Visit to a maker of bird-control equipment that sells through dealers to grid companies. They want a solar-powered laser bird repeller for substations. It stands alone in the yard and sweeps a green spot over the switchgear, so that birds leave before they foul insulators. They expect 1,000 a year at a middle price. Dealers' fitters install it with hand tools.

**Site**
- It bolts to the stations' precast plinth: 420 mm square, 100 mm above ground, four M16 studs on a 194 mm circle, standing 85 mm up. A 25 mm² earth lead goes to the grid.
- Nothing may rise above 2.1 m from the ground in any position. With doors shut it keeps within a plot of 1.2 by 0.8 m.
- At most 60 kg without the plinth, and no single lift over 25 kg.

**Work**
- Full circle without ever unwinding, 60° up and down, 30°/s on both axes. It carries only its own laser.
- Birds react at up to 200 m. The spot stays within 0.5 m of its set path at 100 m.
- The beam must not sag when power fails.
- No mains: four hours of sweeping a day, and two days without useful sun. The equipment runs at 24 V and draws at most 34 W.

**Conditions**
- Air from -35 to 65 °C. The moving head is IP66, the rest rain-tight.
- It survives gusts of 160 km/h, but needn't sweep in them.
- Laser safety to IEC 60825-1. Staff can stop it by hand at the unit, and the control room over the mobile network.
- Routine service with the head in place.

The maker has machining, sheet-metal, welding and assembly shops, and regular suppliers of castings, forgings, mouldings, extrusions, springs, rubber, printed parts, coatings, optics and circuit boards.

---

**What the site and the wind ask**

A gust of 160 km/h has a pressure of about 1.2 kPa. With a shape factor of 1.3 it puts 0.8 kN on half a square metre of solar panel. With cabinet and head added, and all of it taken as level, the foot sees about 1.2 kN·m. The head's own load is smaller: a laser housing of about 3.3 kg on a cradle of 2.2 kg, to be held at 60° either way.

**One pole, three loads**

A separate solar stand would need a second plinth and a buried cable. I put everything on one pole: head on top, cabinet in front, panel behind. The panel can't go above the head, where it would block the beam and break the height limit.

The pole is 76 x 3 mm tube in S235. Its section modulus is 12,100 mm³, so 1.2 kN·m gives about 100 MPa at the foot. The four studs form a 137 mm square, and the two on the windward side pull about 4.4 kN each.

The panel is 560 x 900 mm. Laid across, it would be 0.9 m wide and, with the head's sweep, 0.83 m deep, and so overrun the plot either way round. It stands upright, at 47°. Its bracket clamps round the pole, so a fitter can turn it some way towards the sun without moving the cabinet. Arms, uprights and struts are folded from 3 mm S355, and the folds give them depth against bending.

**Energy for two dull days**

Four hours at 34 W take 136 Wh, and the modem takes 48 Wh a day. Through a 90% converter that is about 205 Wh a day. Two dull days take 510 Wh: twice 205, and twice 50 for electronics at rest. A 12.8 V, 40 Ah lithium iron phosphate battery holds 512 Wh, but worn to 80% it would fall 100 Wh short. I take 60 Ah, or 768 Wh, which still gives 614 when so worn. It is 230 mm high, 80 mm more than the smaller one, and the cabinet reaches that much further down. An 80 W panel at 75% yield refills one such day, with 50 Wh for that rest, in 4.3 hours of full sun.

This battery can't be charged when frozen, so I take the self-heating kind and wrap it in 12 mm insulating board. At an estimated 0.37 W/K, holding 10 °C in air of -35 °C takes 17 W of its 30 W heater. That energy is lost to sweeping.

**Turning without end, holding without power**

A cable loop would limit the pan axis, so a 12-way slip ring sits in the pedestal.

For the drives I compare a planetary gearbox with a brake against a worm. The brake draws current whenever the axis is free, and the gearbox alone lets the housing sag. A single-start worm of 18 mm pitch diameter and module 1 has a lead angle of 3.2°, which holds by friction.

Both axes use the same chain: a 0.55 N·m stepper, a 16 to 48 tooth belt, and a 60 to 1 worm set, so 180 to 1. At 30°/s the motor turns at 900 rpm. Half its holding torque, with 5% lost in the belt, gives 16 N·m at a worm efficiency of 34%, and 12 N·m at 26%. The tilt axis needs about 6 N·m: the housing gives 3.3 kg x 9.81 x 0.171 m x sin 60° = 4.8, and the cradle about 1 more.

In the full gust, a raised housing catches about 75 N at 85 mm above the axis, another 6.4 N·m. The worm set, rated at 20 N·m, holds the sum of 12.4. The motor may stall, and a stall puts the beam out.

The pan axis runs in two 6006 bearings 46.5 mm apart. Side wind of about 70 N on the housing, 240 mm above the upper one, with the wind on the body and the housing's overhang, loads them with less than 0.7 kN each. Their static rating is 8.3 kN.

**Housing above the body**

Hanging the laser on the tilt axis would balance it, but the drive would then have to move out into an arm with its own seals. I keep both drives in one sealed body, 110 mm wide, and let the tilt shaft leave both sides. Two 8 mm aluminium arms and a 5 mm steel saddle carry the housing above. The price is the 6 N·m, and a closing gap: at 60° up, the saddle passes 4.4 mm from the body's shoulder.

**Keeping the diode cool and the beam narrow**

The green diode sits in a slit aluminium clamp. A -15 mm and a 100 mm lens widen its beam 6.7 times and narrow its spread by the same ratio. In air of 65 °C the diode would overheat, so a 30 mm Peltier plate moves its heat through a tray into the housing. A sunshield, with an 11 mm air gap under it, keeps high sun off the housing.

**Stopping the beam**

The emergency stop cuts drives and beam together. The laser's supply also passes a key switch, a remote-interlock socket for the yard gate and a relay, and lights an emission lamp. The modem gives the control room its stop.

The interlock socket leaves the works empty, since a link in it would let the beam fire with no gate contact wired. The contact's cable comes in through a third gland in the cabinet's floor, which a plug closes until then. An open gate also drops a relay on the control board that feeds drives and beam, and both stay off until the control room starts them again.

**How the pieces are made for 1,000 a year**

- Pedestal, frame and two covers are gravity die cast in A356. Pressure dies cost too much at this volume, and sand casting gives rougher, thicker walls. The shape pays with 1.5° of draft and machined seats. The covers are 3.5 mm thick.
- The laser housing is a sawn 6063 extrusion. Screw ports and the ribs that guide the tray come free with the section.
- Cabinet and bracket are laser-cut and bent, so they need no tools of their own. The cabinet is 1.2 mm steel, welded and powder coated. The welded pole is galvanised and then coated.
- Pan and tilt shafts are turned stainless steel with ground seats, because the seals run on them outdoors.
- Worm sets, bearings, motors, belts, slip ring and latches are bought.

**Leads through moving joints**

The head cable runs up inside the pole, with slack so that the head can be lifted and unplugged. The slip ring's leads rise through a tube that turns with the head. The laser lead goes through the 9 mm bore of the tilt shaft. Its outer loop turns with the cradle, so only a short stripped length inside the body flexes.

**Assembly and service**

Each worm is built into a carrier, and two dowels set its distance to the wheel, so nobody adjusts that. A shim centres the tilt wheel on its worm. Pan shaft, tilt shaft, motors and board follow, then the pedestal and slip ring while the sides are open. Covers, arms and housing close the head. On site come pole, bracket, cabinet, head, panel and the gate contact's cable, and the breaker is closed last. A plug and a vent hole in the front of the body let grease in with the head in place.

**Check against the brief**

One change waits for the buyer's word and isn't in the model: a larger panel for deep frost, with what it asks of battery and pole. A beam stop and two finger guards aren't in it either, and must be added before release whatever the buyer says.

- Plinth and earth: met. The foot has four arc slots on the 194 mm circle and an M8 earth stud.
- Height: met, 1.89 m above ground at the worst tilt.
- Plot: met, 1.06 x 0.65 m with the head's sweep and the panel turned by 3°. It stays met up to a turn of about 15°.
- Mass: met by estimate, 55 kg without the plinth: pole 11, bracket 9, panel 6, cabinet 17 and head 12. The heaviest lift is the filled cabinet, about 17 kg.
- Hand tools: met, since the parts are joined on site by screws, bolts and nuts from M4 to M16.
- Turning range: met. The slip ring lets the pan axis turn without end, and the tilt stops lie just beyond 60° either way. Speed: to be tested, since motor torque at 900 rpm is assumed.
- Holding without power: met on paper, also in the gust. Vibration is to be tested.
- Path: gear backlash of 0.08 mm at 30 mm radius is 0.27 m at 100 m, or 0.38 m with both axes. To be tested with the other play.
- Birds at 200 m: to be tested.
- 24 V: met, from the converter. 34 W: not shown. Laser, cooler and modem take up to 12 W, which leaves 22 for the boards and both motors. The motors' draw at 900 rpm has to be worked out, and their current limited to suit, since the energy sums rest on 34 W.
- Four hours a day: met by estimate in mild weather with 4.3 hours of full sun a day. Two dull days: met on paper, also with the battery worn to 80%, which still gives 614 Wh for the 510 that they take. Both are missed in deep frost, where the heater takes its share: up to 400 Wh a day at -35 °C, which asks for a panel up to 2.6 times the size. The buyer must say before release whether the unit may sweep less then. If it may not, the panel, a battery for dull days in frost and the pole's wind load have to be worked out anew.
- Temperature: to be tested. The beam is blanked above 60 °C at the diode, and the battery relies on its lagging to even out hot afternoons.
- IP66 head and rain-tight cabinet: to be tested.
- Gust: met on paper for the pole and the tilt drive. The bracket, its welds and the clamps' grip are to be tested. The plinth's footing is the station's.
- Laser safety: the class is to be measured. Key switch, interlock and emission lamp are there, but the beam stop that classes 3B and 4 also need isn't in the model yet and must be added at the window. The level beam runs at 1.76 m, about eye height, and the height limit allows only 0.2 m more, so sweep zones and the gate interlock matter. With the interlock socket empty, no beam fires until the gate contact is wired, and the control board keeps the beam off until zones are stored. Whoever sets them must spare every place where people can stand, since the board can't check that.
- Stop: met at the unit. The remote stop hangs on the network and is to be tested.
- Service in place: met for grease. The unguarded saddle gap can trap fingers, so the head must be switched off first. The gate contact cuts the drives as well as the beam, until they are started again from outside the yard; that also covers the arms, which pass the body's sides at 7 mm and can trap fingers too. Neither gap has a guard yet, and one must be drawn for each before release.
- Price: not costed.

design.py (build123d, millimetres) builds the pieces and their assembly, and ends with product, the parts list, where each made piece names the folder of its shop programs. Its other words: bodies: what moves as one, the first standing still; joins: how the copies of a body hold; joints: a tree, each at 0 in the pose drawn; couples: gears, screws, belts and cables; cables: drawn only; order: each copy with the way it comes from, and how far; show: about six seconds of the product at work; stands: false if it is held, hung or bolted down; mounted: what a wall, door or bench holds; yearly: how many are made in a year; spec: the ratings, loads, sizes and flows of such a product; drives: what moves each axis; tools: tool points with their payload; tolerances: datums, sizes and fits that matter, by piece. Part 1 of 5:

FILE: design.py
"""Solar laser bird repeller for substations: a pole with cabinet and panel, a worm-driven pan-tilt head and a laser housing."""

import functools
import math
from typing import NamedTuple

from build123d import *


# ---- Site and pose. Heights of pole, cabinet and bracket count from the plinth's top.
PLINTH_W, PLINTH_H = 420, 100  # only what stands above the paving; the footing under it takes the wind
PAN_POSE, TILT_POSE = 58, 37
TILT_LIMIT = 60  # up and down from level
PEDESTAL_TURN, BRACKET_TURN = 48, 3

# ---- Pole
POLE_D, POLE_WALL, POLE_TOP = 76, 3, 1288
FOOT_D, FOOT_T, FOOT_BORE = 250, 8, 40
ANCHOR_D, ANCHOR_R, ANCHOR_SLOT, ANCHOR_ARC, ANCHOR_OUT = 16, 97, 18, 20, 85
TOP_D, TOP_T, TOP_BORE, TOP_BOLT_R = 174, 6, 50, 66
TOP_SLOT_R, TOP_SLOT, TOP_NOTCHES, TOP_NOTCH_D = 68, (22, 9), 8, 14  # spare slots, and notches in the rim, for other heads
GUSSET_T, FOOT_GUSSET, TOP_GUSSET = 5, (68, 58), (32, 36)
POLE_HOLE_D, POLE_HOLE_Z = 20, 390  # cable entry
WEEP_D, WEEP_Z, WEEP_ANGLE = 6, 18, 135  # drain
BOND_Z, BOND_ANGLE, GRID_STUD_AT = 1170, 130, (60, 112)  # earth studs for the panel's frame and for the station's grid
GRID_STUD_L, GRID_COLLAR_D, GRID_LUG, GRID_BARREL, GRID_LEAD_D = 16, 16, (14, 2, 27), (9, 7, 13), 9  # M8, for 25 mm2

# ---- Cut edges
EDGE_BREAK, SHIELD_BREAK = 0.3, 0.2  # brushed on each piece that is too long or too thin to tumble

# ---- Panel and bracket
PANEL_W, PANEL_L, PANEL_T, PANEL_SLOPE = 560, 900, 30, 47
PANEL_Y, PANEL_Z = 85, 1277  # upper edge of its back
PANEL_WALL, PANEL_FLANGE, PANEL_BOLT_X = 2, 30, 265
PANEL_EARTH_AT = (-100, 15)
JUNCTION_BOX, JUNCTION_AT = (100, 85, 20), 92
CONNECTOR_D, CONNECTOR_ENDS = 15, ((3, 185, 1095), (-25, 170, 1030))  # in the panel's lead
COIL_AT, COIL_TURN, COIL_R, COIL_TURNS, COIL_PITCH = (-77, 140, 955), 20, 76, 5, 6.5  # spare lead
ARM_LEVELS = (1046, 886)
BAND_W, BAND_T, BAND_WRAP, BAND_FLAT, BAND_END, BAND_BOLT_X = 45, 4, 70, 5, 78, 62
STEEL_T = 3
CHANNEL_H = 50
CHANNEL_LIP, BACK_LIP = 22, 25
BACK_X, BACK_Y, EAR_X, EAR_Y = 160, 62, 295, 203
SPACER_T, SPACER_PITCH, SPACER_WRAP, SPACER_FOOT = 5, 30, 40, 90  # two ribs between band and arm, coped to the band and welded along both edges
BAND_RIB_T, BAND_RIB_Z, BAND_RIB_WRAP = 3, 19, 50  # stiffen the ears, above and below each bolt
UPRIGHT_X, ANGLE_W, ANGLE_LEG, TAB_L, TAB_HOLE = 267, 40, 30, 34, 19
UPRIGHT_SLOTS = ((1127, 18), (1015, 110), (850, 110))  # middle and length
TAB_RELIEF = 0.5  # the tabs stand clear of the leg's bend
STRUT_Z, BRACE_W = 718, 25
DIAGONAL_ENDS = ((EAR_Y + TAB_HOLE, 985), (490, STRUT_Z + TAB_HOLE))
BRACE_X, BRACE_YS = 262, (262, 530)

# ---- Cabinet
CAB_W, CAB_T, CAB_Z = 300, 1.2, 458
CAB_BACK, CAB_FRONT, CAB_LIP = -48, -198, 18
HEADER_Z = 886
DOOR_FRONT, DOOR_GAP, DOOR_TOP = -214, 1.5, 906
SEAL_INSET, SEAL_W, SEAL_WALL = 6, 13, 1.5
ROOF_W, ROOF_BACK, ROOF_Z = 344, -42, 926
ROOF_TOP, ROOF_RISE, ROOF_NOSE, ROOF_FALL, ROOF_LIP = 135, 10, 59, 26, 13
LIGHT_SENSOR_AT = (-114, 70)  # across, and up the roof
RAIL_LEVELS, RAIL_H, RAIL_LEG, RAIL_T = (830, 615), 36, 15, 3
RAIL_SEAT, RAIL_SEAT_X = 25, (50, 80)  # the legs wrap the pole so far that 8 N m on the U-bolts doesn't bend the rail
U_BOLT_X = POLE_D / 2 + 4
LATCH_LEVELS, LATCH_Y, LATCH_SCREW_YS = (835, 529), -168, (-160, -142)  # two alike
KEEPER_R, KEEPER_BACK, KEEPER_T, KEEPER_W, KEEPER_PITCH = 42, 32.5, 7, 16, 9  # under each lever, from its pivot
KEEPER_RAMP, NOSE_RAMP = (2, 1), (3, 1.5)  # on keeper and lever: length, and how far each draws the door in
STOP_AT, STOP_TRAVEL, LAMP_AT = (-160, 760), 5, (-130, 860)  # stop button and emission lamp in the left wall
HINGE_LEVELS, HINGE_PITCH, HINGE_REACH = (840, 525), 30, (7, 11)
CONTROL_AT, CONTROL_PITCH, CONTROL_BOARD, CONTROL_POST = (-116, 757), (90, 54), (102, 66), 15  # four white screws outside
RATING_PLATE, RATING_PLATE_T = (66, 38), 1  # between those screws
AERIAL_AT = (95, -186)
GLAND_AT = ((115, -66), (115, -99), (115, -165))  # panel lead, head cable and the gate contact's cable
BATTERY, BATTERY_AT = (195, 130, 230), (-8, -128)
BATTERY_POST_D, BATTERY_POST_H = 16, 6
LAGGING_T, LAGGING_HOLES, LAGGING_NOTCH = 12, (18, 22), 16  # foil-faced PIR board round the battery; room for the U-bolt's nuts, the terminals and the aerial
MAT, MAT_GAP = (170, 110, 8), 6  # foam under the lagged battery, free and squeezed
STRAP_W, STRAP_T, STRAP_FOOT, STRAP_HOLE, STRAP_PLAY = 30, 2, 20, 13, 4
GEAR_PLATE, GEAR_AT, GEAR_T, GEAR_POST = (230, 160), (-8, 802), 2, 16
GEAR_POST_PITCH = (210, 140)
CHARGER, CHARGER_AT, CONVERTER, CONVERTER_AT = (130, 64, 30), (-42, -32), (64, 58, 30), (72, -32)  # on the gear plate
DIN_RAIL_L, DIN_RAIL_AT, DIN_SCREW_X = 190, 42, 85
FLOOR_VENT_AT = (-130, -75)
EARTH_X, EARTH_LEVELS, DOOR_EARTH = -128, (570, 655, 695), (-120, 775)  # to the pole, the door and the surge protector
STUD_L, STUD_FLANGE = 12, (7.5, 1)  # M6 weld studs of the strap
EARTH_STUD_L, EARTH_COLLAR_D, LUG_T, LUG_REACH = 16, 14, 1, 26.5  # M6 earth studs and their ring terminals

# ---- Pedestal, from its underside
PED_W, PED_R, PED_H, PED_WALL = 108, 12, 55, 5
PED_BASE_W, PED_BASE_T, PED_LUG_D = 116, 9, 24
PED_BOSS_D, PED_BOSS_TOP = 66, 60
PED_HUB_D, PED_NUT_D, PED_HUB_Z = 62, 48, 36  # the hub, and the room for the locknut in it
PED_POCKET = (40.6, 3)  # for the O-ring that keeps rain out of the keyway
PED_GROOVE = (51.5, 55.7, 1.15)  # for the O-ring under which the slip ring plate shuts the hub
PED_PLATE, PED_PLATE_T, PED_PLATE_Z, PED_PLATE_PITCH = (88, 34), 1.5, 31, (78, 24)  # the name plate
RING_PLATE, RING_PLATE_T, RING_PLATE_Z, RING_POST_X, RING_POST_D = (88, 64), 3, 26, 38, 12
SLIP_RING_D, SLIP_RING_L, SLIP_FLANGE_D, SLIP_FLANGE_T, SLIP_SCREW_R = 22, 26, 44, 2.5, 17.5
SLIP_ROTOR_D, SLIP_ROTOR_OUT, SLIP_FLAT = 8, 9, 3.4

# ---- Head body: x to the rear, y along the tilt axis, z from the covers' underside
BODY_Z = 75  # above the top flange
TILT_X, TILT_Z, BARREL_R = -25, 124, 70
BODY_FRONT, BODY_REAR, BODY_HALF = -60, 92, 55
CORNER_R, THROAT_R, EDGE_R = 15, 6, 13
SHOULDER_Z, SHOULDER_R = 130, 28
BELT_LINE, BELT_RISE, FRAME_HALF = 20, 2, 33  # the raised middle band, and the joint faces
DRAFT = 1.5
FRAME_WALL, COVER_WALL, LUG_D, COVER_LUG_D = 4.5, 3.5, 10, 11
GASKET_T, GASKET_GAP = 1, 0.8  # free, and squeezed by the screws' torque
COVER_BOLTS = ((-50, 7.5), (83, 8.5), (84, 60), (42, 162), (-61, 175), (-83, 103))  # driven from the far side
COVER_BOLT_SEAT = 46
COVER_DOWELS = ((-51, 55), (20, 172))
SIDE_SCREW, SIDE_SCREW_SEAT = (-14, 44), 51
VENT_LEVELS = (42, TILT_Z)  # the vent, whose hole also lets a grease needle to the pan worm, and the plug of the tilt worm's grease line
GREASE_X, GREASE_BOSS, GREASE_BOSS_Y, GREASE_RISE = -82, (20, 12), -6, 72  # the boss behind the plug, and the angle at which the tube leaves it
WEB_Y = (7, 12)
PAD_Y = 6  # machined pads on the web
FLOOR_Z, FLOOR_END, DECK_Z, SHELF_Z = 11.5, 32, (47, 63.5), 55.5
NECK_D, NECK_TOP, NECK_T, NECK_SCREW_R = 76, -3, 11, 32.5
NECK_GROOVE = (52.7, 0.9, 2)  # O-ring: root, height above the flange, width
POST_ANGLE, POST_D, POST_SCREW_R, POST_DOWEL_R = 70, 12, 42, 54  # tilt stops, which carry the bridge
STOP_PAD = (8, 12, 2)
WEB_WINDOWS, WEB_WINDOW_D = ((-21, 86), (57, 140), (-52, 163)), 14  # cable ways
LEAD_POST, LEAD_CLIP_REACH = (-64, 136), 9.5  # holds the fixed end of the laser lead's loop
PAN_CORE = (52, 48, 82)  # the cored way for the pan shaft: at the foot, at the top, height
TILT_BOSS_D, TILT_BOSS_Y = 56, 23

# ---- Drives, alike on both axes
MODULE, WHEEL_TEETH, WORM_PITCH_D, BACKLASH = 1, 60, 18, 0.04  # the backlash comes off each of the two
WORM_LEAD = math.pi * MODULE
WHEEL_PITCH_D = WHEEL_TEETH * MODULE
CENTRES = (WHEEL_PITCH_D + WORM_PITCH_D) / 2
WHEEL_BORE, WHEEL_HUB_D, WHEEL_HUB_L, WHEEL_FACE = 30, 40, 12, 10
WHEEL_L = WHEEL_HUB_L + WHEEL_FACE
KEY_W, KEY_L, KEY_SINK, KEY_RISE = 6, 20, 3.5, 2.8
WORM_HALF, WORM_BORE, WORM_HUB_D, WORM_HUB_L, WORM_PIN = 11, 10, 15, 8, (3, 14)
WORM_COLLAR_D, WORM_SHOULDER, WORM_TAIL = 11.5, 20, 49
CARRIER_X, CARRIER_W, CARRIER_H, CARRIER_BASE, WORM_HEIGHT = (-29, 36), 28, 32, 7, 18
CARRIER_SCREWS, CARRIER_DOWELS, GREASE_HOLE = [(u, v) for u in (-14, 14) for v in (-5, 7)], ((-6, -5), (6, 7)), 3
CUP_D, CUP_THREAD, CUP_HEX = 24, 7, 12
PULLEY_TEETH, BELT_PITCH, BELT_W, PULLEY_HUB_L, PULLEY_L = (16, 48), 2, 10, 6, 19
PAN_BELT, TILT_BELT, PULLEY_RELIEF = 260, 156, (35, 4)
MOTOR_W, MOTOR_L, MOTOR_PITCH, MOTOR_PILOT, MOTOR_SHAFT = 42.3, 48, 31, 22, (5, 24)
MOTOR_PLATE_T, PAN_MOTOR_RISE, TILT_MOTOR_SHIFT = 2.5, 1, 10
PAN_PLATE_SCREWS, TILT_PLATE_SCREWS = ((44, 59.5), (68, 59.5)), ((42, 72), (73, 72))
B608, B6005, B6006 = (8, 22, 7), (25, 47, 12), (30, 55, 13)
TIGHT, WORM_TIGHT, FREE_FIT = 0.01, 0.006, 0.02  # one ring of each bearing is pressed (k5, K7) and the other slides (g6, G7), so no fit is made through the balls
DOWEL_HOLES = (3.98, 4.03)  # pressed into the frame, sliding in carriers, bridge and covers
PAN_SEAL, TILT_SEAL = (40, 52, 7), (22, 35, 7)
PAN_LEAD_IN, CONE_Y, CONE_ANGLE = (36.4, 4), 56, 15  # the seals' lead-ins, to DIN 3760; those of the tilt shaft also seat the arms' collars
KM5, KM2 = (25, 38, 7), (15, 25, 5)  # locknuts to DIN 981
MB5, MB2 = (32, 42, 1.25, 5, 13), (21, 28, 1, 4, 11)  # their tab washers, to DIN 5406: ring, outside, thickness, width of a tab, tabs
PAN_LOW, PAN_HIGH, PAN_BORE = 1, 47.5, 14  # undersides of the pan bearings
PAN_FLAG_T, PAN_FLAG_R, PAN_FLAG_H, TAB_W = 1, 22.5, 13.5, MB5[3]
DRIVE_TUBE_D, DRIVE_TUBE_Z, DRIVE_FLATS, DRIVE_FLAT_L, DRIVE_SCREW_Z = 12, (-51, 76), 10, 5.5, 4.5  # turns the slip ring's rotor with the head
FORK_T, FORK_W, FORK_Z, FORK_PLAY = 1, 18, 72.5, 0.2
TONGUE_X, TONGUE, TONGUE_NECK, TONGUE_RISE = 11.5, (10, 8), (3, 4), 35  # on the fork: the slip ring's leads are tied to it, away from the tilt belt
TILT_FAR, TILT_NEAR, TILT_BORE, TILT_COLLAR_D = 8, -30, 9, 34  # inner faces of the tilt bearings
THRUST_T, THRUST_DS = 2.5, (38, 31.5)  # between the wheel's hub and the bearing's inner ring
SHIM_T, WHEEL_SHIM, BEARING_SHIM, TILT_PLAY = 0.5, (25, 36), (37, 47), 0.04  # DIN 988, picked at assembly: one centres the wheel on the worm, the other leaves this end play
TILT_FLAG_T, TILT_FLAG_R, TILT_FLAG_HALF = 2, 48, 18
TILT_HOME = 45  # the switch is dark from here up to the stop and clear all the way below, so it always tells which way home lies
LEAD_HOLE_Y = 35
BRIDGE_T, BRIDGE_D, BRIDGE_END_D = 12, 58, 14
SEAL_BOSS_D, SEAL_Y = 44, 46
SWITCH_PITCH, SWITCH_SLOT, PAN_SWITCH_Z, TILT_SWITCH_R = 19, 9.5, 87.5, 56
HEAD_BOARD, HEAD_BOARD_AT, BOARD_T = (90, 77), (38, 112.5), 1.6
HEAD_BOARD_POSTS = ((-2, 102), (-2, 146), (76, 82), (76, 126))
HEAT_BOSS, HEAT_BOSS_AT = (16, 32), (57.5, 106)  # on the web, behind both stepper drivers: it leads their heat into the frame
GAP_PAD, GAP_PAD_ROOM = (15, 30, 1.5), 1.2  # between that boss and the board: its free size, and the room that it is squeezed into
HEAT_BOSS_Y = FRAME_HALF - GAP_PAD_ROOM

# ---- Cradle and laser housing: x back along the beam, z up from the tilt axis
ARM_Y, ARM_T, ARM_HUB_R = 62, 8, 29
SADDLE_X, SADDLE_T, SADDLE_TOP, SADDLE_KNEE, SADDLE_LEG = (-31, 75), 5, 120, 81, 64
ARM_WAIST = ((-22, 19), (-8, 50), (43, 49), (28.5, 5))
ARM_SCREWS, CLIP_SCREW = ((-3, 72), (53, 72)), (64, 78)
ARM_SEAT_D, ARM_FLATS, SHAFT_FLATS, SHAFT_END = 19, 16, 15.96, 77
ARM_COLLAR_D, ARM_COLLAR_T = 34, 5.5
CAP_D, CAP_H, CAP_FLANGE_D, CAP_FLANGE_T, CAP_SCREW_R = 40, 25, 56, 2.5, 23.5
CAP_STEP = (34.6, 1.5)  # for its O-ring
GLAND_FLAT, GLAND_HEIGHT, GLAND_NECK = 17, 14.5, 12
GLAND_PORT, GLAND_PITCH = 12, 1.5  # the cap's thread, to EN 60423; it leaves 2.2 of metal over the locknut's room
FOOT_X, FOOT_PITCH = 22, (80, 50)  # screws from saddle to housing
CASE_FRONT, CASE_L, CASE_W, CASE_H, CASE_R, CASE_Z, CASE_WALL = -152, 320, 108, 88, 30, 171, 3
KEEL_W = 84
FRONT_CAP_T, REAR_CAP_T = 10, 8
CASE_PORTS = [(y, CASE_Z + z) for y in (-45.5, 45.5) for z in (-23.5, 23.5)]
WINDOW, WINDOW_LAP, GLASS_T = (64, 54, 14), 5, 3
SHIELD_W, SHIELD_TOP, SHIELD_HEM, SHIELD_R, SHIELD_T = 120, 228, 186, 32, 2
SHIELD_X, SHIELD_CHAMFER, SHIELD_RIB_Y = (-148, 203), 14, 9
SHIELD_SCREW_XS = (-80, 130)
SOCKET_X, SOCKET_GASKET, SOCKET_GASKET_SHIFT = 136, (40, 24), 6
TRAY_X, TRAY_W, TRAY_T, TRAY_SCREW_XS = (-48, 100), 36, 3, (-38, 82)
CLAMP, CLAMP_X, CLAMP_SCREW_PITCH, CLAMP_SLIT = (48, 30, 56), -8, 38, 1.5
PINCH_PITCH, PINCH_Z = 24, 50
COOLER = (30, 30, 3.6)  # Peltier plate between clamp and tray, greased on both faces and clamped with 0.25 N m on each screw
LASER_D, LASER_L, LASER_X, LASER_THREAD = 20, 60, -40, 16
EXPANDER_D, EXPANDER_L, EXPANDER_BORE, EXPANDER_LENSES = 32, 72, 22, (10, 25)
LENS_SHAPES, LENS_SEAT = ((2.2, -1.8), (3.2, 1.5)), 81  # middle thickness and bulge; the seat joins the two foci
CELL_THREAD, CELL_PILOT, CELL_GAP, CELL_HEAD = (28, 0.75, 11), (26, 23), 3, 11  # the large lens screws 2.5 each way to focus
LASER_BOARD, LASER_BOARD_X, LASER_BOARD_PITCH, LASER_POST = (76, 60), 63, (56, 24), 14

# ---- Sizes that follow from those above
SLOPE = math.tan(math.radians(DRAFT))
COVER_Y = FRAME_HALF + GASKET_GAP
TILT_HUB_Y = TILT_FAR - THRUST_T - SHIM_T
TILT_WHEEL_Y = TILT_HUB_Y - WHEEL_L
PAN_WORM_Z = PAN_LOW + B6006[2] + WHEEL_HUB_L + WHEEL_FACE / 2
PAN_SEAT_Z = PAN_WORM_Z - WORM_HEIGHT
MOTOR_FACE = -CARRIER_X[0] - MOTOR_PLATE_T
PAN_HUB = (PED_HUB_Z - BODY_Z, PED_BOSS_TOP - PED_POCKET[1] - BODY_Z)
KEEL_Z, BEAM_Z = SADDLE_TOP, CASE_Z
CASE_FLOOR = CASE_Z - CASE_H / 2 + CASE_WALL
CASE_X = CASE_FRONT + FRONT_CAP_T + GASKET_GAP
CASE_END = CASE_X + CASE_L
PITCHES = {3: 0.5, 4: 0.7, 5: 0.8, 6: 1, 8: 1.25}
CLEAR = {3: 3.4, 4: 4.5, 5: 5.5, 6: 6.6, 8: 9, 10: 11}
CLINCH_HOLE, STANDOFF_D, COUNTERSINK = 5.4, {3: 4.2, 4: 7.1}, {3: 6.9}
X, Y, Z = Vector(1, 0, 0), Vector(0, 1, 0), Vector(0, 0, 1)
UP, DOWN = (Align.CENTER, Align.CENTER, Align.MIN), (Align.CENTER, Align.CENTER, Align.MAX)
CUT = Mode.SUBTRACT


def sin(degrees):
    return math.sin(math.radians(degrees))


def cos(degrees):
    return math.cos(math.radians(degrees))


def tan(degrees):
    return math.tan(math.radians(degrees))


def polar(radius, angle, centre=(0, 0)):
    return centre[0] + radius * cos(angle), centre[1] + radius * sin(angle)


def grid(pitch, centre=(0, 0)):
    return [(centre[0] + i * pitch[0] / 2, centre[1] + j * pitch[1] / 2) for i in (-1, 1) for j in (-1, 1)]


def at(point, z_dir=Z, x_dir=None):
    return Plane(point, x_dir=x_dir, z_dir=z_dir).location


def on_top(points, z, way=1):
    """Places on a level face that looks up (1) or down (-1)."""
    return [at((x, y, z), Z * way) for x, y in points]


def on_side(points, y, way):
    """Places (x, z) on a face that looks along y."""
    return [at((x, y, z), Y * way) for x, z in points]


def on_end(points, x, way):
    """Places (y, z) on a face that looks along x."""
    return [at((x, y, z), X * way) for y, z in points]


def side_plane(y):
    return Plane.XZ.offset(-y)


def sink(places, d, depth, lead_in=0):
    """Plain holes, down from each place."""
    with Locations(*places):
        Cylinder(d / 2, depth, align=DOWN, mode=CUT)
        if lead_in:
            Cone(d / 2, d / 2 + lead_in, lead_in, align=DOWN, mode=CUT)


def tap(places, d, depth):
    """Blind tapped holes, drilled three pitches deeper than the thread."""
    sink(places, d, depth)
    sink(places, d - PITCHES[d], depth + 3 * PITCHES[d])


def ream(places, d, depth):
    """Blind reamed holes for dowels."""
    sink(places, d, depth, 0.3)
    sink(places, round(d - 0.2, 1), depth + 1)


def holes(points, d):
    """Round holes in the open sketch."""
    with Locations(*points):
        Circle(d / 2, mode=CUT)


def spun(profile):
    """A solid of revolution about z from its (radius, height) outline."""
    with BuildPart() as part:
        with BuildSketch(Plane.XZ):
            with BuildLine():
                Polyline(*profile, close=True)
            make_face()
        revolve(axis=Axis.Z)
    return part.part


def sleeve(bore, d, length, edge=0.5):
    """Outline of a tube with its outer edges broken."""
    return [(bore / 2, 0), (d / 2 - edge, 0), (d / 2, edge), (d / 2, length - edge), (d / 2 - edge, length), (bore / 2, length)]


def shape(*points, mode=Mode.ADD):
    """A polygon in the open sketch, whichever way round its corners are listed."""
    area = sum(a[0] * b[1] - b[0] * a[1] for a, b in zip(points, points[1:] + points[:1]))
    Polygon(*(points if area > 0 else points[::-1]), align=None, mode=mode)


def patch(x0, x1, y0, y1, mode=Mode.ADD):
    with Locations(((x0 + x1) / 2, (y0 + y1) / 2)):
        Rectangle(abs(x1 - x0), abs(y1 - y0), mode=mode)


def block(x0, x1, y0, y1, z0, z1, mode=Mode.ADD):
    with Locations(((x0 + x1) / 2, (y0 + y1) / 2, (z0 + z1) / 2)):
        Box(abs(x1 - x0), abs(y1 - y0), abs(z1 - z0), mode=mode)


def boss(d, foot_d, height, blend=2):
    """A drafted boss that stands on z = 0, blended into the wall below it."""
    with BuildPart() as part:
        with BuildSketch(Plane.XZ) as section:
            shape((0, -1), (foot_d / 2 + 2 * blend, -1), (foot_d / 2 + 2 * blend, 0), (foot_d / 2, 0), (d / 2, height), (0, height))
            fillet(section.vertices().sort_by_distance((foot_d / 2, 0))[0], blend)
        revolve(axis=Axis.Z)
    return part.part


def corners(sketch):
    """The vertices at which a sketch's outline has a kink."""
    ways = lambda v: [e % t for e in sketch.edges() for t in (0, 1) if (e @ t - Vector(v)).length < 1e-5]
    return [v for v in sketch.vertices() if len(w := ways(v)) == 2 and w[0].cross(w[1]).length > 0.05]


# ======================================================================== Sheet metal


class Bend(NamedTuple):
    """The flange lies to the left of start -> end; a positive angle folds it up."""

    start: tuple
    end: tuple
    angle: float
    radius: float


class Blank(NamedTuple):
    flat: Sketch
    thickness: float
    bends: tuple = ()
    base: tuple = (0, 0)


def k_factor(radius, t):
    return 0.38 if radius <= t else 0.43 if radius <= 3 * t else 0.5


def allowance(t, angle=90, radius=None):
    radius = radius or t
    return math.radians(abs(angle)) * (radius + k_factor(radius, t) * t)


def setback(t, angle=90):
    """From a bend line to the outer corner of the bend."""
    return 2 * t * tan(abs(angle) / 2) - allowance(t, angle) / 2


def pair(x, y0, y1, angle, t):
    """Two bends at -x and +x whose flanges lie outside."""
    return [Bend((x, y1), (x, y0), angle, t), Bend((-x, y0), (-x, y1), angle, t)]


def across(y, x0, x1, angle, t, way):
    """A bend along x whose flange lies toward +y (1) or -y (-1)."""
    return Bend(*((x0, y), (x1, y))[::way], angle, t)


def fold(blank):
    """The blank folded along its bends; the face that holds its base stays on z = 0."""
    t, zones = blank.thickness, []
    for bend in blank.bends:
        a, b = Vector(bend.start), Vector(bend.end)
        along, half = (b - a).normalized(), allowance(t, bend.angle, bend.radius) / 2
        out = Z.cross(along)
        strip = Face(Wire.make_polygon([a - out * half, b - out * half, b + out * half, a + out * half]))
        zones.append((bend, a, b, along, out, half, strip))
    panels = (blank.flat - [zone[-1] for zone in zones] if zones else blank.flat).faces()
    nearest = lambda point: min(range(len(panels)), key=lambda i: panels[i].distance_to(point))
    solids, queue = [], [(nearest(Vector(blank.base)), Location())]
    for i, place in queue:
        solids.append(place * Solid.extrude(panels[i], Z * t))
        for bend, a, b, along, out, half, _ in zones:
            if nearest((a + b) / 2 - out * (half + 0.1)) == i:
                p, q = a - out * half, b - out * half
                pivot = p + Z * (t + bend.radius if bend.angle > 0 else -bend.radius)
                axis = Axis(pivot, along if bend.angle > 0 else -along)
                solids.append(place * Solid.revolve(Face(Wire.make_polygon([p, q, q + Z * t, p + Z * t])), abs(bend.angle), axis))
                swing = Location(pivot) * Location((0, 0, 0), tuple(along), bend.angle) * Location(-pivot - out * 2 * half)
                queue.append((nearest((a + b) / 2 + out * (half + 0.1)), place * swing))
    return (solids[0].fuse(*solids[1:], tol=1e-4) if zones else solids[0]).clean()


def tray(width, height, leg, t):
    """The blank of a pan with four flanges and open corners; sizes are outside."""
    x, y, flange, relief = width / 2 - setback(t), height / 2 - setback(t), leg - setback(t), allowance(t) / 2 + 0.3
    with BuildSketch() as flat:
        Rectangle(2 * (x + flange), 2 * (y - relief))
        Rectangle(2 * (x - relief), 2 * (y + flange))
    bends = [across(way * y, relief - x, x - relief, 90, t, way) for way in (1, -1)] + pair(x, relief - y, y - relief, 90, t)
    return flat.sketch, bends, x - setback(t), y - setback(t)


def channel(length, height, leg, t, web_over=0):
    """The blank of a channel along x; its web may run on past the legs at the -x end."""
    y = height / 2 - setback(t)
    with BuildSketch() as flat:
        patch(web_over - length / 2, length / 2, -y - leg + setback(t), y + leg - setback(t))
        Rectangle(length, 2 * y - allowance(t))
    return flat.sketch, [across(way * y, web_over - length / 2, length / 2, 90, t, way) for way in (1, -1)]


def sheet_part(blank):
    with BuildPart() as part:
        add(fold(blank))
    return part.part


def brushed_part(blank):
    """A sheet piece whose outline and slots are broken on both faces; round holes stay square."""
    with BuildPart() as part:
        add(fold(blank))
        skins = [face for face in part.faces() if all(abs(edge.length - blank.thickness) > 0.001 for edge in face.edges())]
        borders = [edge for face in skins for edge in face.edges() if not edge.is_closed]
        chamfer([edge for edge in borders if borders.count(edge) == 1], EDGE_BREAK)
    return part.part


# ======================================================================== Pole


WEEP = Rot(0, 0, WEEP_ANGLE) * at((POLE_D / 2, 0, WEEP_Z - FOOT_T), X)


def make_pole():
    with BuildPart() as pole:
        with BuildSketch():
            Circle(POLE_D / 2)
            Circle(POLE_D / 2 - POLE_WALL, mode=CUT)
        extrude(amount=POLE_TOP - TOP_T - FOOT_T)
        sink(on_side([(0, POLE_HOLE_Z - FOOT_T)], -POLE_D / 2, -1), POLE_HOLE_D, 10)
        sink([WEEP], WEEP_D, 2 * POLE_WALL)
    return pole.part


def foot_flange_blank():
    with BuildSketch() as flat:
        Circle(FOOT_D / 2)
        Circle(FOOT_BORE / 2, mode=CUT)
        for angle in (45, 135, 225, 315):
            SlotArc(Edge.make_circle(ANCHOR_R, start_angle=angle - ANCHOR_ARC / 2, end_angle=angle + ANCHOR_ARC / 2), ANCHOR_SLOT, mode=CUT)
    return Blank(flat.sketch, FOOT_T, base=(FOOT_BORE, 0))


def make_foot_flange():
    return sheet_part(foot_flange_blank())


def top_flange_blank():
    with BuildSketch() as flat:
        Circle(TOP_D / 2)
        Circle(TOP_BORE / 2, mode=CUT)
        with PolarLocations(TOP_BOLT_R, 4):
            Circle(CLEAR[8] / 2, mode=CUT)
        for start in (25, 65):
            with PolarLocations(TOP_SLOT_R, 4, start):
                SlotOverall(*TOP_SLOT, mode=CUT)
        with PolarLocations(TOP_D / 2, TOP_NOTCHES):
            Circle(TOP_NOTCH_D / 2, mode=CUT)
    return Blank(flat.sketch, TOP_T, base=(POLE_D / 2, 0))


def make_top_flange():
    return sheet_part(top_flange_blank())


def gusset_blank(reach, height, land=4):
    with BuildSketch() as flat:
        shape((land, 0), (reach, 0), (reach, land), (land, height), (0, height), (0, land))  # the heel is cropped for the pole's weld
    return Blank(flat.sketch, GUSSET_T, base=(10, 10))


def make_foot_gusset():
    return sheet_part(gusset_blank(*FOOT_GUSSET))


def make_top_gusset():
    return sheet_part(gusset_blank(*TOP_GUSSET))


# ======================================================================== Panel bracket

BAND_KNEE = (POLE_D / 2 + 2 * BAND_T) * sin(BAND_WRAP) + BAND_FLAT * cos(BAND_WRAP)
BAND_GAP = (POLE_D / 2 + 2 * BAND_T) * cos(BAND_WRAP) - BAND_FLAT * sin(BAND_WRAP) - 2 * BAND_T  # from the pole's middle to an ear
BAND_R = POLE_D / 2 + BAND_T
WEB_L = EAR_Y - BACK_Y - 2 * STEEL_T
EAR_L = EAR_X - BACK_X + STEEL_T
UPRIGHT_TOP = PANEL_Z - (EAR_Y + STEEL_T - PANEL_Y) * tan(PANEL_SLOPE)
STRUT_END = PANEL_Y + (PANEL_Z - STRUT_Z - STEEL_T) / tan(PANEL_SLOPE)
PANEL_BOLT_YS = ((EAR_Y + STEEL_T - PANEL_Y) / cos(PANEL_SLOPE) - TAB_HOLE, (STRUT_END - PANEL_Y) / cos(PANEL_SLOPE) + TAB_HOLE)
DIAGONAL_PITCH = math.dist(*DIAGONAL_ENDS)
BRACE_PITCH = math.hypot(2 * BRACE_X, BRACE_YS[1] - BRACE_YS[0])


def clamp_band_blank():
    knee, hoop = allowance(BAND_T, BAND_WRAP), allowance(BAND_T, 2 * BAND_WRAP, POLE_D / 2)
    middle = -BAND_KNEE + knee + BAND_FLAT + hoop / 2
    with BuildSketch() as flat:
        with Locations((middle, 0)):
            RectangleRounded(2 * (middle + BAND_END), BAND_W, 6)
        holes([(-BAND_BOLT_X, 0), (2 * middle + BAND_BOLT_X, 0)], CLEAR[10])
    line = lambda x, angle, radius: Bend((x, BAND_W / 2), (x, -BAND_W / 2), angle, radius)
    bends = [line(knee / 2 - BAND_KNEE, BAND_WRAP, BAND_T), line(2 * middle + BAND_KNEE - knee / 2, BAND_WRAP, BAND_T), line(middle, -2 * BAND_WRAP, POLE_D / 2)]
    return Blank(flat.sketch, BAND_T, bends, (-BAND_BOLT_X, 15))


def make_clamp_band():
    return sheet_part(clamp_band_blank())


def band_rib_blank(land=3):
    """About the pole's axis; its heel is cropped, so that the zinc drains."""
    ear, toe = BAND_GAP + BAND_T, 90 - BAND_RIB_WRAP
    with BuildSketch() as flat:
        shape((BAND_KNEE, ear), (BAND_BOLT_X, ear), (BAND_BOLT_X, ear + land), polar(BAND_R + land, toe), polar(BAND_R, toe), polar(BAND_R, 90 - BAND_WRAP))
        Circle(BAND_R, mode=CUT)
    return Blank(flat.sketch, BAND_RIB_T, base=(BAND_KNEE, ear + 5))


def make_band_rib():
    return sheet_part(band_rib_blank())


def arm_spacer_blank(land=4):
    """About the pole's axis: a saddle on the band that widens to the arm's back."""
    half = [polar(BAND_R + land, 90 - SPACER_WRAP), (SPACER_FOOT / 2, BACK_Y - land), (SPACER_FOOT / 2, BACK_Y)]
    with BuildSketch() as flat:
        shape((0, 0), *half, *[(-x, y) for x, y in half[::-1]])
        Circle(BAND_R, mode=CUT)
    return Blank(flat.sketch, SPACER_T, base=(0, BACK_Y - land))


def make_arm_spacer():
    return sheet_part(arm_spacer_blank())


def arm_back_blank():
    flat, bends = channel(2 * BACK_X, CHANNEL_H, BACK_LIP, STEEL_T)
    return Blank(flat, STEEL_T, bends)


def make_arm_back():
    return brushed_part(arm_back_blank())


def arm_web_blank():
    flat, bends = channel(WEB_L, CHANNEL_H, CHANNEL_LIP, STEEL_T, web_over=BACK_LIP - STEEL_T)
    return Blank(flat, STEEL_T, bends)


def make_arm_web():
    return sheet_part(arm_web_blank())


def arm_ear_blank():
    outline, bends = channel(EAR_L, CHANNEL_H, CHANNEL_LIP, STEEL_T, web_over=STEEL_T)
    with BuildSketch() as flat:
        add(outline)
        with Locations((EAR_L / 2 - (EAR_X - UPRIGHT_X), 0)):
            SlotOverall(42, CLEAR[8], mode=CUT)
    return Blank(flat.sketch, STEEL_T, bends)


def make_arm_ear():
    return sheet_part(arm_ear_blank())


def upright_blank(hand):
    """An angle with a foot for the strut and a head at the panel's slope; its leg lies toward x = hand."""
    t, foot, lean = STEEL_T, STRUT_Z + STEEL_T, 90 - PANEL_SLOPE
    s, x = setback(t), ANGLE_W / 2 - setback(t)
    edge, top = x - allowance(t) / 2 - TAB_RELIEF, UPRIGHT_TOP - foot - setback(t, lean)
    head, leg_from, leg_to = top - setback(t, lean), ANGLE_LEG + 1, top - 12
    with BuildSketch() as flat:
        patch(-hand * ANGLE_W / 2, hand * edge, 2 * s - TAB_L, head + TAB_L)
        fillet(flat.vertices(), 4)
        shape(*[(hand * u, v) for u, v in ((0, leg_from), (x - s + ANGLE_LEG, leg_from), (x - s + ANGLE_LEG, leg_to - 24), (x + s + 1, leg_to), (0, leg_to))])
        for middle, length in UPRIGHT_SLOTS:
            with Locations((0, middle - foot)):
                SlotOverall(length, CLEAR[8], rotation=90, mode=CUT)
        bolt_x = hand * (PANEL_BOLT_X - UPRIGHT_X)
        holes([(bolt_x, 2 * s - TAB_HOLE), (bolt_x, head + TAB_HOLE), (hand * (x - s + TAB_HOLE), DIAGONAL_ENDS[0][1] - foot)], CLEAR[6])
    span = sorted((-hand * ANGLE_W / 2, hand * edge))
    return Blank(flat.sketch, t, [pair(x, leg_from, leg_to, 90, t)[hand < 0], across(s, *span, 90, t, -1), across(top, *span, -lean, t, 1)], (0, 40))


def make_right_upright():
    return brushed_part(upright_blank(-1))


def make_left_upright():
    return brushed_part(upright_blank(1))


def strut_blank(hand):
    """An angle whose tip is bent down to the panel's slope; its leg lies toward x = hand."""
    t = STEEL_T
    s, x, end = setback(t), ANGLE_W / 2 - setback(t), STRUT_END - EAR_Y - setback(t, PANEL_SLOPE)
    edge, tip, leg_to = x - allowance(t) / 2 - TAB_RELIEF, end - setback(t, PANEL_SLOPE), end - 34
    with BuildSketch() as flat:
        patch(-hand * ANGLE_W / 2, hand * edge, 0, tip + TAB_L)
        fillet(flat.vertices().group_by(Axis.Y)[-1], 4)
        patch(0, hand * (x - s + ANGLE_LEG), 0, leg_to)
        bolt_x = hand * (PANEL_BOLT_X - UPRIGHT_X)
        holes([(bolt_x, TAB_HOLE), (bolt_x, tip + TAB_HOLE), (hand * (x - s + TAB_HOLE), DIAGONAL_ENDS[1][0] - EAR_Y)], CLEAR[6])
        holes([(hand * (BRACE_X - UPRIGHT_X), y - EAR_Y) for y in BRACE_YS], CLEAR[6])
    span = sorted((-hand * ANGLE_W / 2, hand * edge))
    return Blank(flat.sketch, t, [pair(x, 0, leg_to, 90, t)[hand < 0], across(end, *span, -PANEL_SLOPE, t, 1)], (0, 150))


def make_right_strut():
    return brushed_part(strut_blank(1))


def make_left_strut():
    return brushed_part(strut_blank(-1))


def brace_blank(pitch):
    with BuildSketch() as flat:
        SlotCenterToCenter(pitch, BRACE_W)
        holes([(-pitch / 2, 0), (pitch / 2, 0)], CLEAR[6])
    return Blank(flat.sketch, STEEL_T)


def make_diagonal():
    return brushed_part(brace_blank(DIAGONAL_PITCH))


def make_cross_brace():
    return brushed_part(brace_blank(BRACE_PITCH))


# ======================================================================== Cabinet

DOOR_H, DOOR_DEPTH = DOOR_TOP - CAB_Z, CAB_FRONT - DOOR_GAP - DOOR_FRONT
RIDGE_Y, RIDGE_Z = ROOF_BACK - ROOF_TOP * cos(ROOF_RISE), ROOF_Z + ROOF_TOP * sin(ROOF_RISE)
CAB_MIDDLE = (CAB_BACK + CAB_FRONT) / 2
HINGE_Y = CAB_FRONT - DOOR_GAP / 2
CONTROL_SCREWS = grid(CONTROL_PITCH, CONTROL_AT)
GEAR_POSTS = grid(GEAR_POST_PITCH, GEAR_AT)
U_BOLT_ENDS = [(x, z) for z in RAIL_LEVELS for x in (-U_BOLT_X, U_BOLT_X)]
LATCH_SCREWS = [(y, z) for z in LATCH_LEVELS for y in LATCH_SCREW_YS]
KEEPER_SCREW_Y = -(KEEPER_R + KEEPER_BACK) / 2
KEEPER_SCREWS = [(LATCH_Y + KEEPER_SCREW_Y, z + k * KEEPER_PITCH / 2) for z in LATCH_LEVELS for k in (-1, 1)]
HINGE_SCREW_ZS = [z + k * HINGE_PITCH / 2 for z in HINGE_LEVELS for k in (-1, 1)]
LAGGED = tuple(size + 2 * LAGGING_T for size in BATTERY)
BATTERY_Z = CAB_Z + CAB_T + MAT_GAP + LAGGING_T
BATTERY_POSTS = [(way * (BATTERY[0] / 2 - 25), 20 - BATTERY[1] / 2) for way in (-1, 1)]
STRAP_SPAN, STRAP_H = LAGGED[0] + STRAP_PLAY + 2 * STRAP_T, MAT_GAP + LAGGED[2] + STRAP_T
STRAP_STUDS = [(BATTERY_AT[0] + way * (STRAP_SPAN / 2 - STRAP_T + STRAP_HOLE), BATTERY_AT[1]) for way in (-1, 1)]
CHARGER_SCREWS = [(CHARGER_AT[0] + way * (CHARGER[0] / 2 - 5), CHARGER_AT[1]) for way in (-1, 1)]
CONVERTER_SCREWS = [(CONVERTER_AT[0] + way * (CONVERTER[0] / 2 - 5), CONVERTER_AT[1]) for way in (-1, 1)]
DIN_SCREWS = [(way * DIN_SCREW_X, DIN_RAIL_AT) for way in (-1, 1)]
GEAR_NUTS = CHARGER_SCREWS + CONVERTER_SCREWS + DIN_SCREWS


def under_roof(y):
    """Height of the roof's underside above the cabinet's bottom."""
    angle = ROOF_RISE if y > RIDGE_Y else ROOF_FALL
    return RIDGE_Z - abs(y - RIDGE_Y) * tan(angle) - CAB_T / cos(angle) - CAB_Z


def cabinet_shell_blank():
    """Back, both sides and the two door posts in one wrap."""
    t, s = CAB_T, setback(CAB_T)
    back = CAB_W / 2 - s
    side = lambda y: back - s + CAB_BACK - y
    front, low, high = side(CAB_FRONT) - s, under_roof(CAB_BACK), under_roof(CAB_FRONT)
    half = [(front - s + CAB_LIP, 0), (front - s + CAB_LIP, high), (front - 2 * t, high), (side(RIDGE_Y), under_roof(RIDGE_Y) - 0.1), (back + 2 * t, low)]
    with BuildSketch() as flat:
        shape(*half, *[(-x, z) for x, z in half[::-1]])
        holes([(x, z - CAB_Z) for x, z in U_BOLT_ENDS], CLEAR[8])
        holes([(x, z - CAB_Z) for x, z in GEAR_POSTS], STANDOFF_D[4])
        holes([(side(y), z - CAB_Z) for y, z in CONTROL_SCREWS + LATCH_SCREWS], CLEAR[4])
        holes([(-side(HINGE_Y + HINGE_REACH[1]), z - CAB_Z) for z in HINGE_SCREW_ZS], CLINCH_HOLE)
        for (y, z), d in ((STOP_AT, 22.3), (LAMP_AT, 16.2)):
            holes([(-side(y), z - CAB_Z)], d)
    return Blank(flat.sketch, t, pair(front, 0, high, 90, t) + pair(back, 0, low, 90, t), (0, 20))


def make_cabinet_shell():
    return brushed_part(cabinet_shell_blank())


def cabinet_floor_blank():
    outline, bends, _, _ = tray(CAB_W - 2 * CAB_T, CAB_BACK - CAB_FRONT - 2 * CAB_T, CAB_LIP, CAB_T)
    with BuildSketch() as flat:
        add(outline)
        for points, d in ((GLAND_AT, 16.2), ([AERIAL_AT, FLOOR_VENT_AT], 6.5)):
            holes([(x, y - CAB_MIDDLE) for x, y in points], d)
    return Blank(flat.sketch, CAB_T, bends)


def make_cabinet_floor():
    return brushed_part(cabinet_floor_blank())


def door_header_blank():
    with BuildSketch() as flat:
        patch(3 * CAB_T - CAB_W / 2, CAB_W / 2 - 3 * CAB_T, 0, under_roof(CAB_FRONT + CAB_T) + CAB_Z - HEADER_Z)
    return Blank(flat.sketch, CAB_T, base=(0, 10))


def make_door_header():
    return brushed_part(door_header_blank())


def cabinet_roof_blank():
    """Laid out from the rear edge forward: top, sloping nose, two drip lips and two gables."""
    t, s, gap = CAB_T, setback(CAB_T), allowance(CAB_T) / 2 + 0.3
    rear_angle, ridge_angle, lip_angle = 90 - ROOF_RISE, ROOF_RISE + ROOF_FALL, 90 - ROOF_FALL
    x, rear, ridge = ROOF_W / 2 - s, setback(t, rear_angle), ROOF_TOP - setback(t, ridge_angle)
    lip = ridge + ROOF_NOSE - setback(t, ridge_angle) - setback(t, lip_angle)
    nose = polar(ROOF_NOSE, ridge_angle, (ROOF_TOP, 0))
    plumb = lambda corner: polar(ROOF_LIP, 90 + ROOF_RISE, corner)
    gable = [(0, gap + s), plumb((0, 0)), plumb(nose), nose, (ROOF_TOP + (gap + s) / tan(ridge_angle), gap + s)]
    wide = ROOF_W / 2 - t - 0.6
    with BuildSketch() as flat:
        patch(gap - x, x - gap, 2 * rear - ROOF_LIP, ridge + gap)
        patch(-x - gap, x + gap, rear + gap, ridge - gap)
        patch(-wide, wide, ridge + gap, lip + ROOF_LIP - setback(t, lip_angle))
        for hand in (-1, 1):
            shape(*[(hand * (x - s + depth), y) for y, depth in gable])
        holes([LIGHT_SENSOR_AT], 12.2)
    bends = [across(lip, -wide, wide, lip_angle, t, 1), across(ridge, gap - x, x - gap, ridge_angle, t, 1), across(rear, gap - x, x - gap, rear_angle, t, -1)]
    return Blank(flat.sketch, t, bends + pair(x, rear + gap, ridge - gap, 90, t), (0, 60))


def make_cabinet_roof():
    return brushed_part(cabinet_roof_blank())


def door_blank():
    outline, bends, x, _ = tray(CAB_W, DOOR_H, DOOR_DEPTH, CAB_T)
    with BuildSketch() as flat:
        add(outline)
        holes([(x + HINGE_Y - HINGE_REACH[0] - DOOR_FRONT, z - CAB_Z - DOOR_H / 2) for z in HINGE_SCREW_ZS], CLINCH_HOLE)
        holes([(DOOR_FRONT - x - y, z - CAB_Z - DOOR_H / 2) for y, z in KEEPER_SCREWS], CLEAR[3])
    return Blank(flat.sketch, CAB_T, bends)


def make_door():
    return brushed_part(door_blank())


def cabinet_rail_blank():
    """A channel on the cabinet's back; the pole beds in a notch of each leg."""
    outline, bends = channel(CAB_W, RAIL_H, RAIL_LEG, RAIL_T)
    heel, (top, foot) = RAIL_H / 2 - 2 * setback(RAIL_T), RAIL_SEAT_X
    with BuildSketch() as flat:
        add(outline)
        for way in (-1, 1):
            shape(*[(x, way * (heel + leg)) for x, leg in ((-foot, RAIL_LEG), (-top, RAIL_SEAT), (top, RAIL_SEAT), (foot, RAIL_LEG))])
        holes([(-U_BOLT_X, 0), (U_BOLT_X, 0)], CLEAR[8])
        holes([(0, way * (heel - CAB_BACK)) for way in (-1, 1)], POLE_D)
    return Blank(flat.sketch, RAIL_T, bends)


def make_cabinet_rail():
    return sheet_part(cabinet_rail_blank())


def gear_plate_blank():
    with BuildSketch() as flat:
        RectangleRounded(*GEAR_PLATE, 5)
        holes(grid(GEAR_POST_PITCH), CLEAR[4])
        holes(GEAR_NUTS, CLINCH_HOLE)
    return Blank(flat.sketch, GEAR_T)


def make_gear_plate():
    return sheet_part(gear_plate_blank())


def battery_strap_blank():
    """Its thick coat insulates it. Drawn down on the floor, it squeezes the mat by a quarter, and clamps the lagged battery with some 450 N."""
    t, s = STRAP_T, setback(STRAP_T)
    top = STRAP_SPAN / 2 - s
    foot = top + STRAP_H - 2 * s
    with BuildSketch() as flat:
        RectangleRounded(2 * (foot + STRAP_FOOT - s), STRAP_W, 4)
        holes([(way * (foot - s + STRAP_HOLE), 0) for way in (-1, 1)], STUD_FLANGE[0] + 0.5)
    return Blank(flat.sketch, t, pair(foot, -STRAP_W / 2, STRAP_W / 2, -90, t) + pair(top, -STRAP_W / 2, STRAP_W / 2, 90, t))


def make_battery_strap():
    return sheet_part(battery_strap_blank())


def lagging_base_blank():
    """It stops short of the floor's front lip, and is notched over the aerial."""
    x, y = LAGGED[0] / 2, BATTERY[1] / 2
    with BuildSketch() as flat:
        patch(-x, x, -y, y + LAGGING_T)
        patch(x - LAGGING_NOTCH, x, -y, LAGGING_NOTCH - y, CUT)
    return Blank(flat.sketch, LAGGING_T)


def make_lagging_base():
    return sheet_part(lagging_base_blank())


def lagging_lid_blank():
    with BuildSketch() as flat:
        Rectangle(*LAGGED[:2])
        holes(BATTERY_POSTS, LAGGING_HOLES[1])
    return Blank(flat.sketch, LAGGING_T)


def make_lagging_lid():
    return sheet_part(lagging_lid_blank())


def lagging_wall_blank(width, points=()):
    """Its foot lies on y = 0."""
    with BuildSketch() as flat:
        patch(-width / 2, width / 2, 0, BATTERY[2])
        if points:
            holes(points, LAGGING_HOLES[0])
    return Blank(flat.sketch, LAGGING_T, base=(0, 10))

def lagging_back_blank():
    return lagging_wall_blank(LAGGED[0], [(x - BATTERY_AT[0], z - BATTERY_Z) for x, z in U_BOLT_ENDS if z == RAIL_LEVELS[1]])


def make_lagging_back():
    return sheet_part(lagging_back_blank())


def make_lagging_front():
    return sheet_part(lagging_wall_blank(LAGGED[0]))


def make_lagging_end():
    return sheet_part(lagging_wall_blank(BATTERY[1]))


def rating_plate_blank():
    with BuildSketch() as flat:
        RectangleRounded(*RATING_PLATE, 2)
    return Blank(flat.sketch, RATING_PLATE_T)


def make_rating_plate():
    return sheet_part(rating_plate_blank())


# ======================================================================== Pedestal

PED_BOLTS = [polar(TOP_BOLT_R, angle) for angle in (0, 90, 180, 270)]
PED_PLATE_SCREWS = grid(PED_PLATE_PITCH, (0, PED_PLATE_Z))
PED_PLATE_Y = PED_PLATE_T - PED_W / 2
RING_POSTS = [(-RING_POST_X, 0), (RING_POST_X, 0)]
SLIP_SCREWS = [polar(SLIP_SCREW_R, angle) for angle in (0, 120, 240)]


def pedestal_casting():
    """A skirt that drains into the pole, round a hub that is sealed at both ends."""
    with BuildPart() as pedestal:
        with BuildSketch() as base:
            RectangleRounded(PED_BASE_W, PED_BASE_W, PED_R + 4)
            with PolarLocations(TOP_BOLT_R - PED_LUG_D / 4, 4):
                SlotCenterToCenter(PED_LUG_D / 2, PED_LUG_D)
            fillet(corners(base.sketch), 5)
        extrude(amount=PED_BASE_T, taper=2 * DRAFT)
        with BuildSketch(Plane.XY.offset(PED_BASE_T)):
            RectangleRounded(PED_W + 1, PED_W + 1, PED_R)
        extrude(amount=PED_H - PED_BASE_T, taper=DRAFT)
        fillet(pedestal.edges().group_by(Axis.Z)[-1], 4)
        fillet(pedestal.faces().filter_by(Plane.XY).sort_by(Axis.Z)[1].inner_wires()[0].edges(), 2)
        with Locations((0, 0, PED_H)):
            add(boss(PED_BOSS_D, PED_BOSS_D + 1, PED_BOSS_TOP - PED_H))
        with BuildSketch():
            RectangleRounded(PED_W + 1 - 2 * PED_WALL, PED_W + 1 - 2 * PED_WALL, PED_R - 4)
        extrude(amount=PED_H - PED_WALL, taper=DRAFT, mode=CUT)
        fillet(pedestal.edges().filter_by_position(Axis.Z, PED_H - PED_WALL - 0.01, PED_H - PED_WALL + 0.01), 3)
        with Locations(at((0, 0, PED_H - PED_WALL), -Z)):
            add(boss(PED_HUB_D, PED_HUB_D + 1.5, PED_H - PED_WALL - RING_PLATE_Z))
        with BuildSketch(Plane.XY.offset(PED_H - 2)):  # ribs that carry the slip ring plate
            with PolarLocations(RING_POST_X, 2):
                SlotCenterToCenter(16, RING_POST_D + 2)
        extrude(amount=RING_PLATE_Z + 2 - PED_H, taper=DRAFT)
        with Locations((0, 0, RING_PLATE_Z)):
            Cone(PED_NUT_D / 2 + 0.3, PED_NUT_D / 2, PED_HUB_Z - RING_PLATE_Z, align=UP, mode=CUT)
    return pedestal.part


def make_pedestal():
    with BuildPart() as pedestal:
        add(pedestal_casting())
        sink([at((0, 0, PED_BOSS_TOP))], *PED_POCKET, 0.4)
        sink([at((0, 0, PED_BOSS_TOP - PED_POCKET[1]))], WHEEL_BORE, PED_BOSS_TOP, 0.5)
        block(0, WHEEL_BORE / 2 + KEY_RISE, -KEY_W / 2, KEY_W / 2, 0, PED_BOSS_TOP, CUT)
        sink(on_top(PED_BOLTS, PED_BASE_T), CLEAR[8], PED_BASE_T)
        add(spun(ring(*PED_GROOVE[:2], RING_PLATE_Z, RING_PLATE_Z + PED_GROOVE[2])), mode=CUT)
        tap(on_top(RING_POSTS, RING_PLATE_Z, -1), 4, 10)
        with BuildSketch(side_plane(PED_PLATE_Y)):
            with Locations((0, PED_PLATE_Z)):
                RectangleRounded(PED_PLATE[0] + 1, PED_PLATE[1] + 1, 4)
        extrude(amount=3, mode=CUT)
        sink(on_side(PED_PLATE_SCREWS, PED_PLATE_Y, -1), 3, 8)
    return pedestal.part


def pedestal_plate_blank():
    with BuildSketch() as flat:
        RectangleRounded(*PED_PLATE, 4)
        holes(grid(PED_PLATE_PITCH), CLEAR[3])
    return Blank(flat.sketch, PED_PLATE_T)


def make_pedestal_plate():
    return sheet_part(pedestal_plate_blank())


def slip_ring_plate_blank():
    with BuildSketch() as flat:
        RectangleRounded(*RING_PLATE, 8)
        holes(RING_POSTS, CLEAR[4])
        Circle(PAN_BORE / 2, mode=CUT)
    return Blank(flat.sketch, RING_PLATE_T, base=(25, 0))


def make_slip_ring_plate():
    with BuildPart() as plate:
        add(fold(slip_ring_plate_blank()))
        sink(on_top(SLIP_SCREWS, RING_PLATE_T), 3, RING_PLATE_T)
    return plate.part


def ring_gasket_blank():
    with BuildSketch() as flat:
        Circle(SLIP_FLANGE_D / 2)
        Circle(PAN_BORE / 2 + 1, mode=CUT)
        holes(SLIP_SCREWS, CLEAR[3])
    return Blank(flat.sketch, GASKET_T, base=(0, PAN_BORE))


def make_ring_gasket():
    return sheet_part(ring_gasket_blank())


# ======================================================================== Head body

AXIS = (TILT_X, TILT_Z)
POST_SCREWS = [polar(way * POST_SCREW_R, POST_ANGLE, AXIS) for way in (-1, 1)]
POST_DOWELS = [polar(way * POST_DOWEL_R, POST_ANGLE, AXIS) for way in (-1, 1)]
NECK_SCREWS = [polar(NECK_SCREW_R, angle) for angle in (45, 135, 225, 315)]
PAN_CARRIER_SCREWS, PAN_CARRIER_DOWELS = ([(v - CENTRES, -u) for u, v in points] for points in (CARRIER_SCREWS, CARRIER_DOWELS))
TILT_CARRIER_SCREWS, TILT_CARRIER_DOWELS = ([(TILT_X + CENTRES - v, TILT_Z + u) for u, v in points] for points in (CARRIER_SCREWS, CARRIER_DOWELS))
MESH_HOLE, PAN_SCREW_SEAT = 4.3, 3.5  # two dowels hold each carrier at the gears' centres, so the screws have close holes
GREASE_PORTS = ((GREASE_X, TILT_Z), (TILT_X + CENTRES, TILT_Z))  # behind the plug, and under the tilt worm
PAN_SWITCH_SCREWS = [(way * SWITCH_PITCH / 2, PAN_SWITCH_Z) for way in (-1, 1)]
TILT_SWITCH_ANGLE = POST_ANGLE + 90 - TILT_FLAG_HALF - TILT_HOME
TILT_SWITCH_AT = polar(TILT_SWITCH_R, TILT_SWITCH_ANGLE, AXIS)
TILT_SWITCH_SCREWS = [polar(way * SWITCH_PITCH / 2, TILT_SWITCH_ANGLE + 90, TILT_SWITCH_AT) for way in (-1, 1)]
TILT_SWITCH_Y = TILT_WHEEL_Y - TILT_FLAG_T / 2 + SWITCH_SLOT
PAN_SEAT, SEAT_R, PLATE_RECESS = (-49.3, -24.5), 5, (35, 77)
PAN_TOP, TILT_LIP_D = PAN_HIGH + B6006[2], MB5[1] + 1
VENT_XS = (BODY_FRONT - BELT_RISE + 0.5, TILT_X - BARREL_R - BELT_RISE + 0.5)
VENT_SPOTS = [at((x, 0, z), -X) for x, z in zip(VENT_XS, VENT_LEVELS)]
DOWEL_DEPTH, END_PLAY = 7, 0.2


@functools.cache
def body_outline(grow=0):
    """The head seen along the tilt axis: a barrel on a box, moved outward by grow."""
    shoulder = (BODY_REAR - SHOULDER_R, SHOULDER_Z)
    top = math.degrees(math.atan2(SHOULDER_Z - TILT_Z, shoulder[0] - TILT_X) + math.acos((BARREL_R - SHOULDER_R) / math.dist(shoulder, AXIS)))
    throat = 180 + math.degrees(math.acos((TILT_X - BODY_FRONT + THROAT_R) / (BARREL_R + THROAT_R)))
    arcs = [((BODY_FRONT + CORNER_R, CORNER_R), CORNER_R + grow, 180, 270), ((BODY_REAR - CORNER_R, CORNER_R), CORNER_R + grow, 270, 360),
            (shoulder, SHOULDER_R + grow, 0, top), (AXIS, BARREL_R + grow, top, throat), (polar(BARREL_R + THROAT_R, throat, AXIS), THROAT_R - grow, throat - 180, 0)]
    points = [[polar(r, angle, centre) for angle in (a, (a + b) / 2, b)] for centre, r, a, b in arcs]
    with BuildSketch() as outline:
        with BuildLine():
            for arc, following in zip(points, points[1:] + points[:1]):
                ThreePointArc(*arc)
                if math.dist(arc[2], following[0]) > 0.01:
                    Line(arc[2], following[0])
        make_face()
    return outline.sketch


def rounded(centre, size, radius):
    with BuildSketch() as sketch:
        with Locations(centre):
            RectangleRounded(*size, radius)
    return sketch.sketch


def drafted(sketch, y, to, edge=0):
    """A sketch (x, z) on the face at y, drawn along y to another depth, narrowing by the draft; its far edge may be rounded."""
    solid = Solid.extrude_taper(sketch.face(), Z * abs(to - y), DRAFT)
    if edge:
        solid = solid.fillet(edge, solid.faces().sort_by(Axis.Z)[-1].edges())
    return side_plane(y).location * (solid if to < y else solid.mirror(Plane.XY))
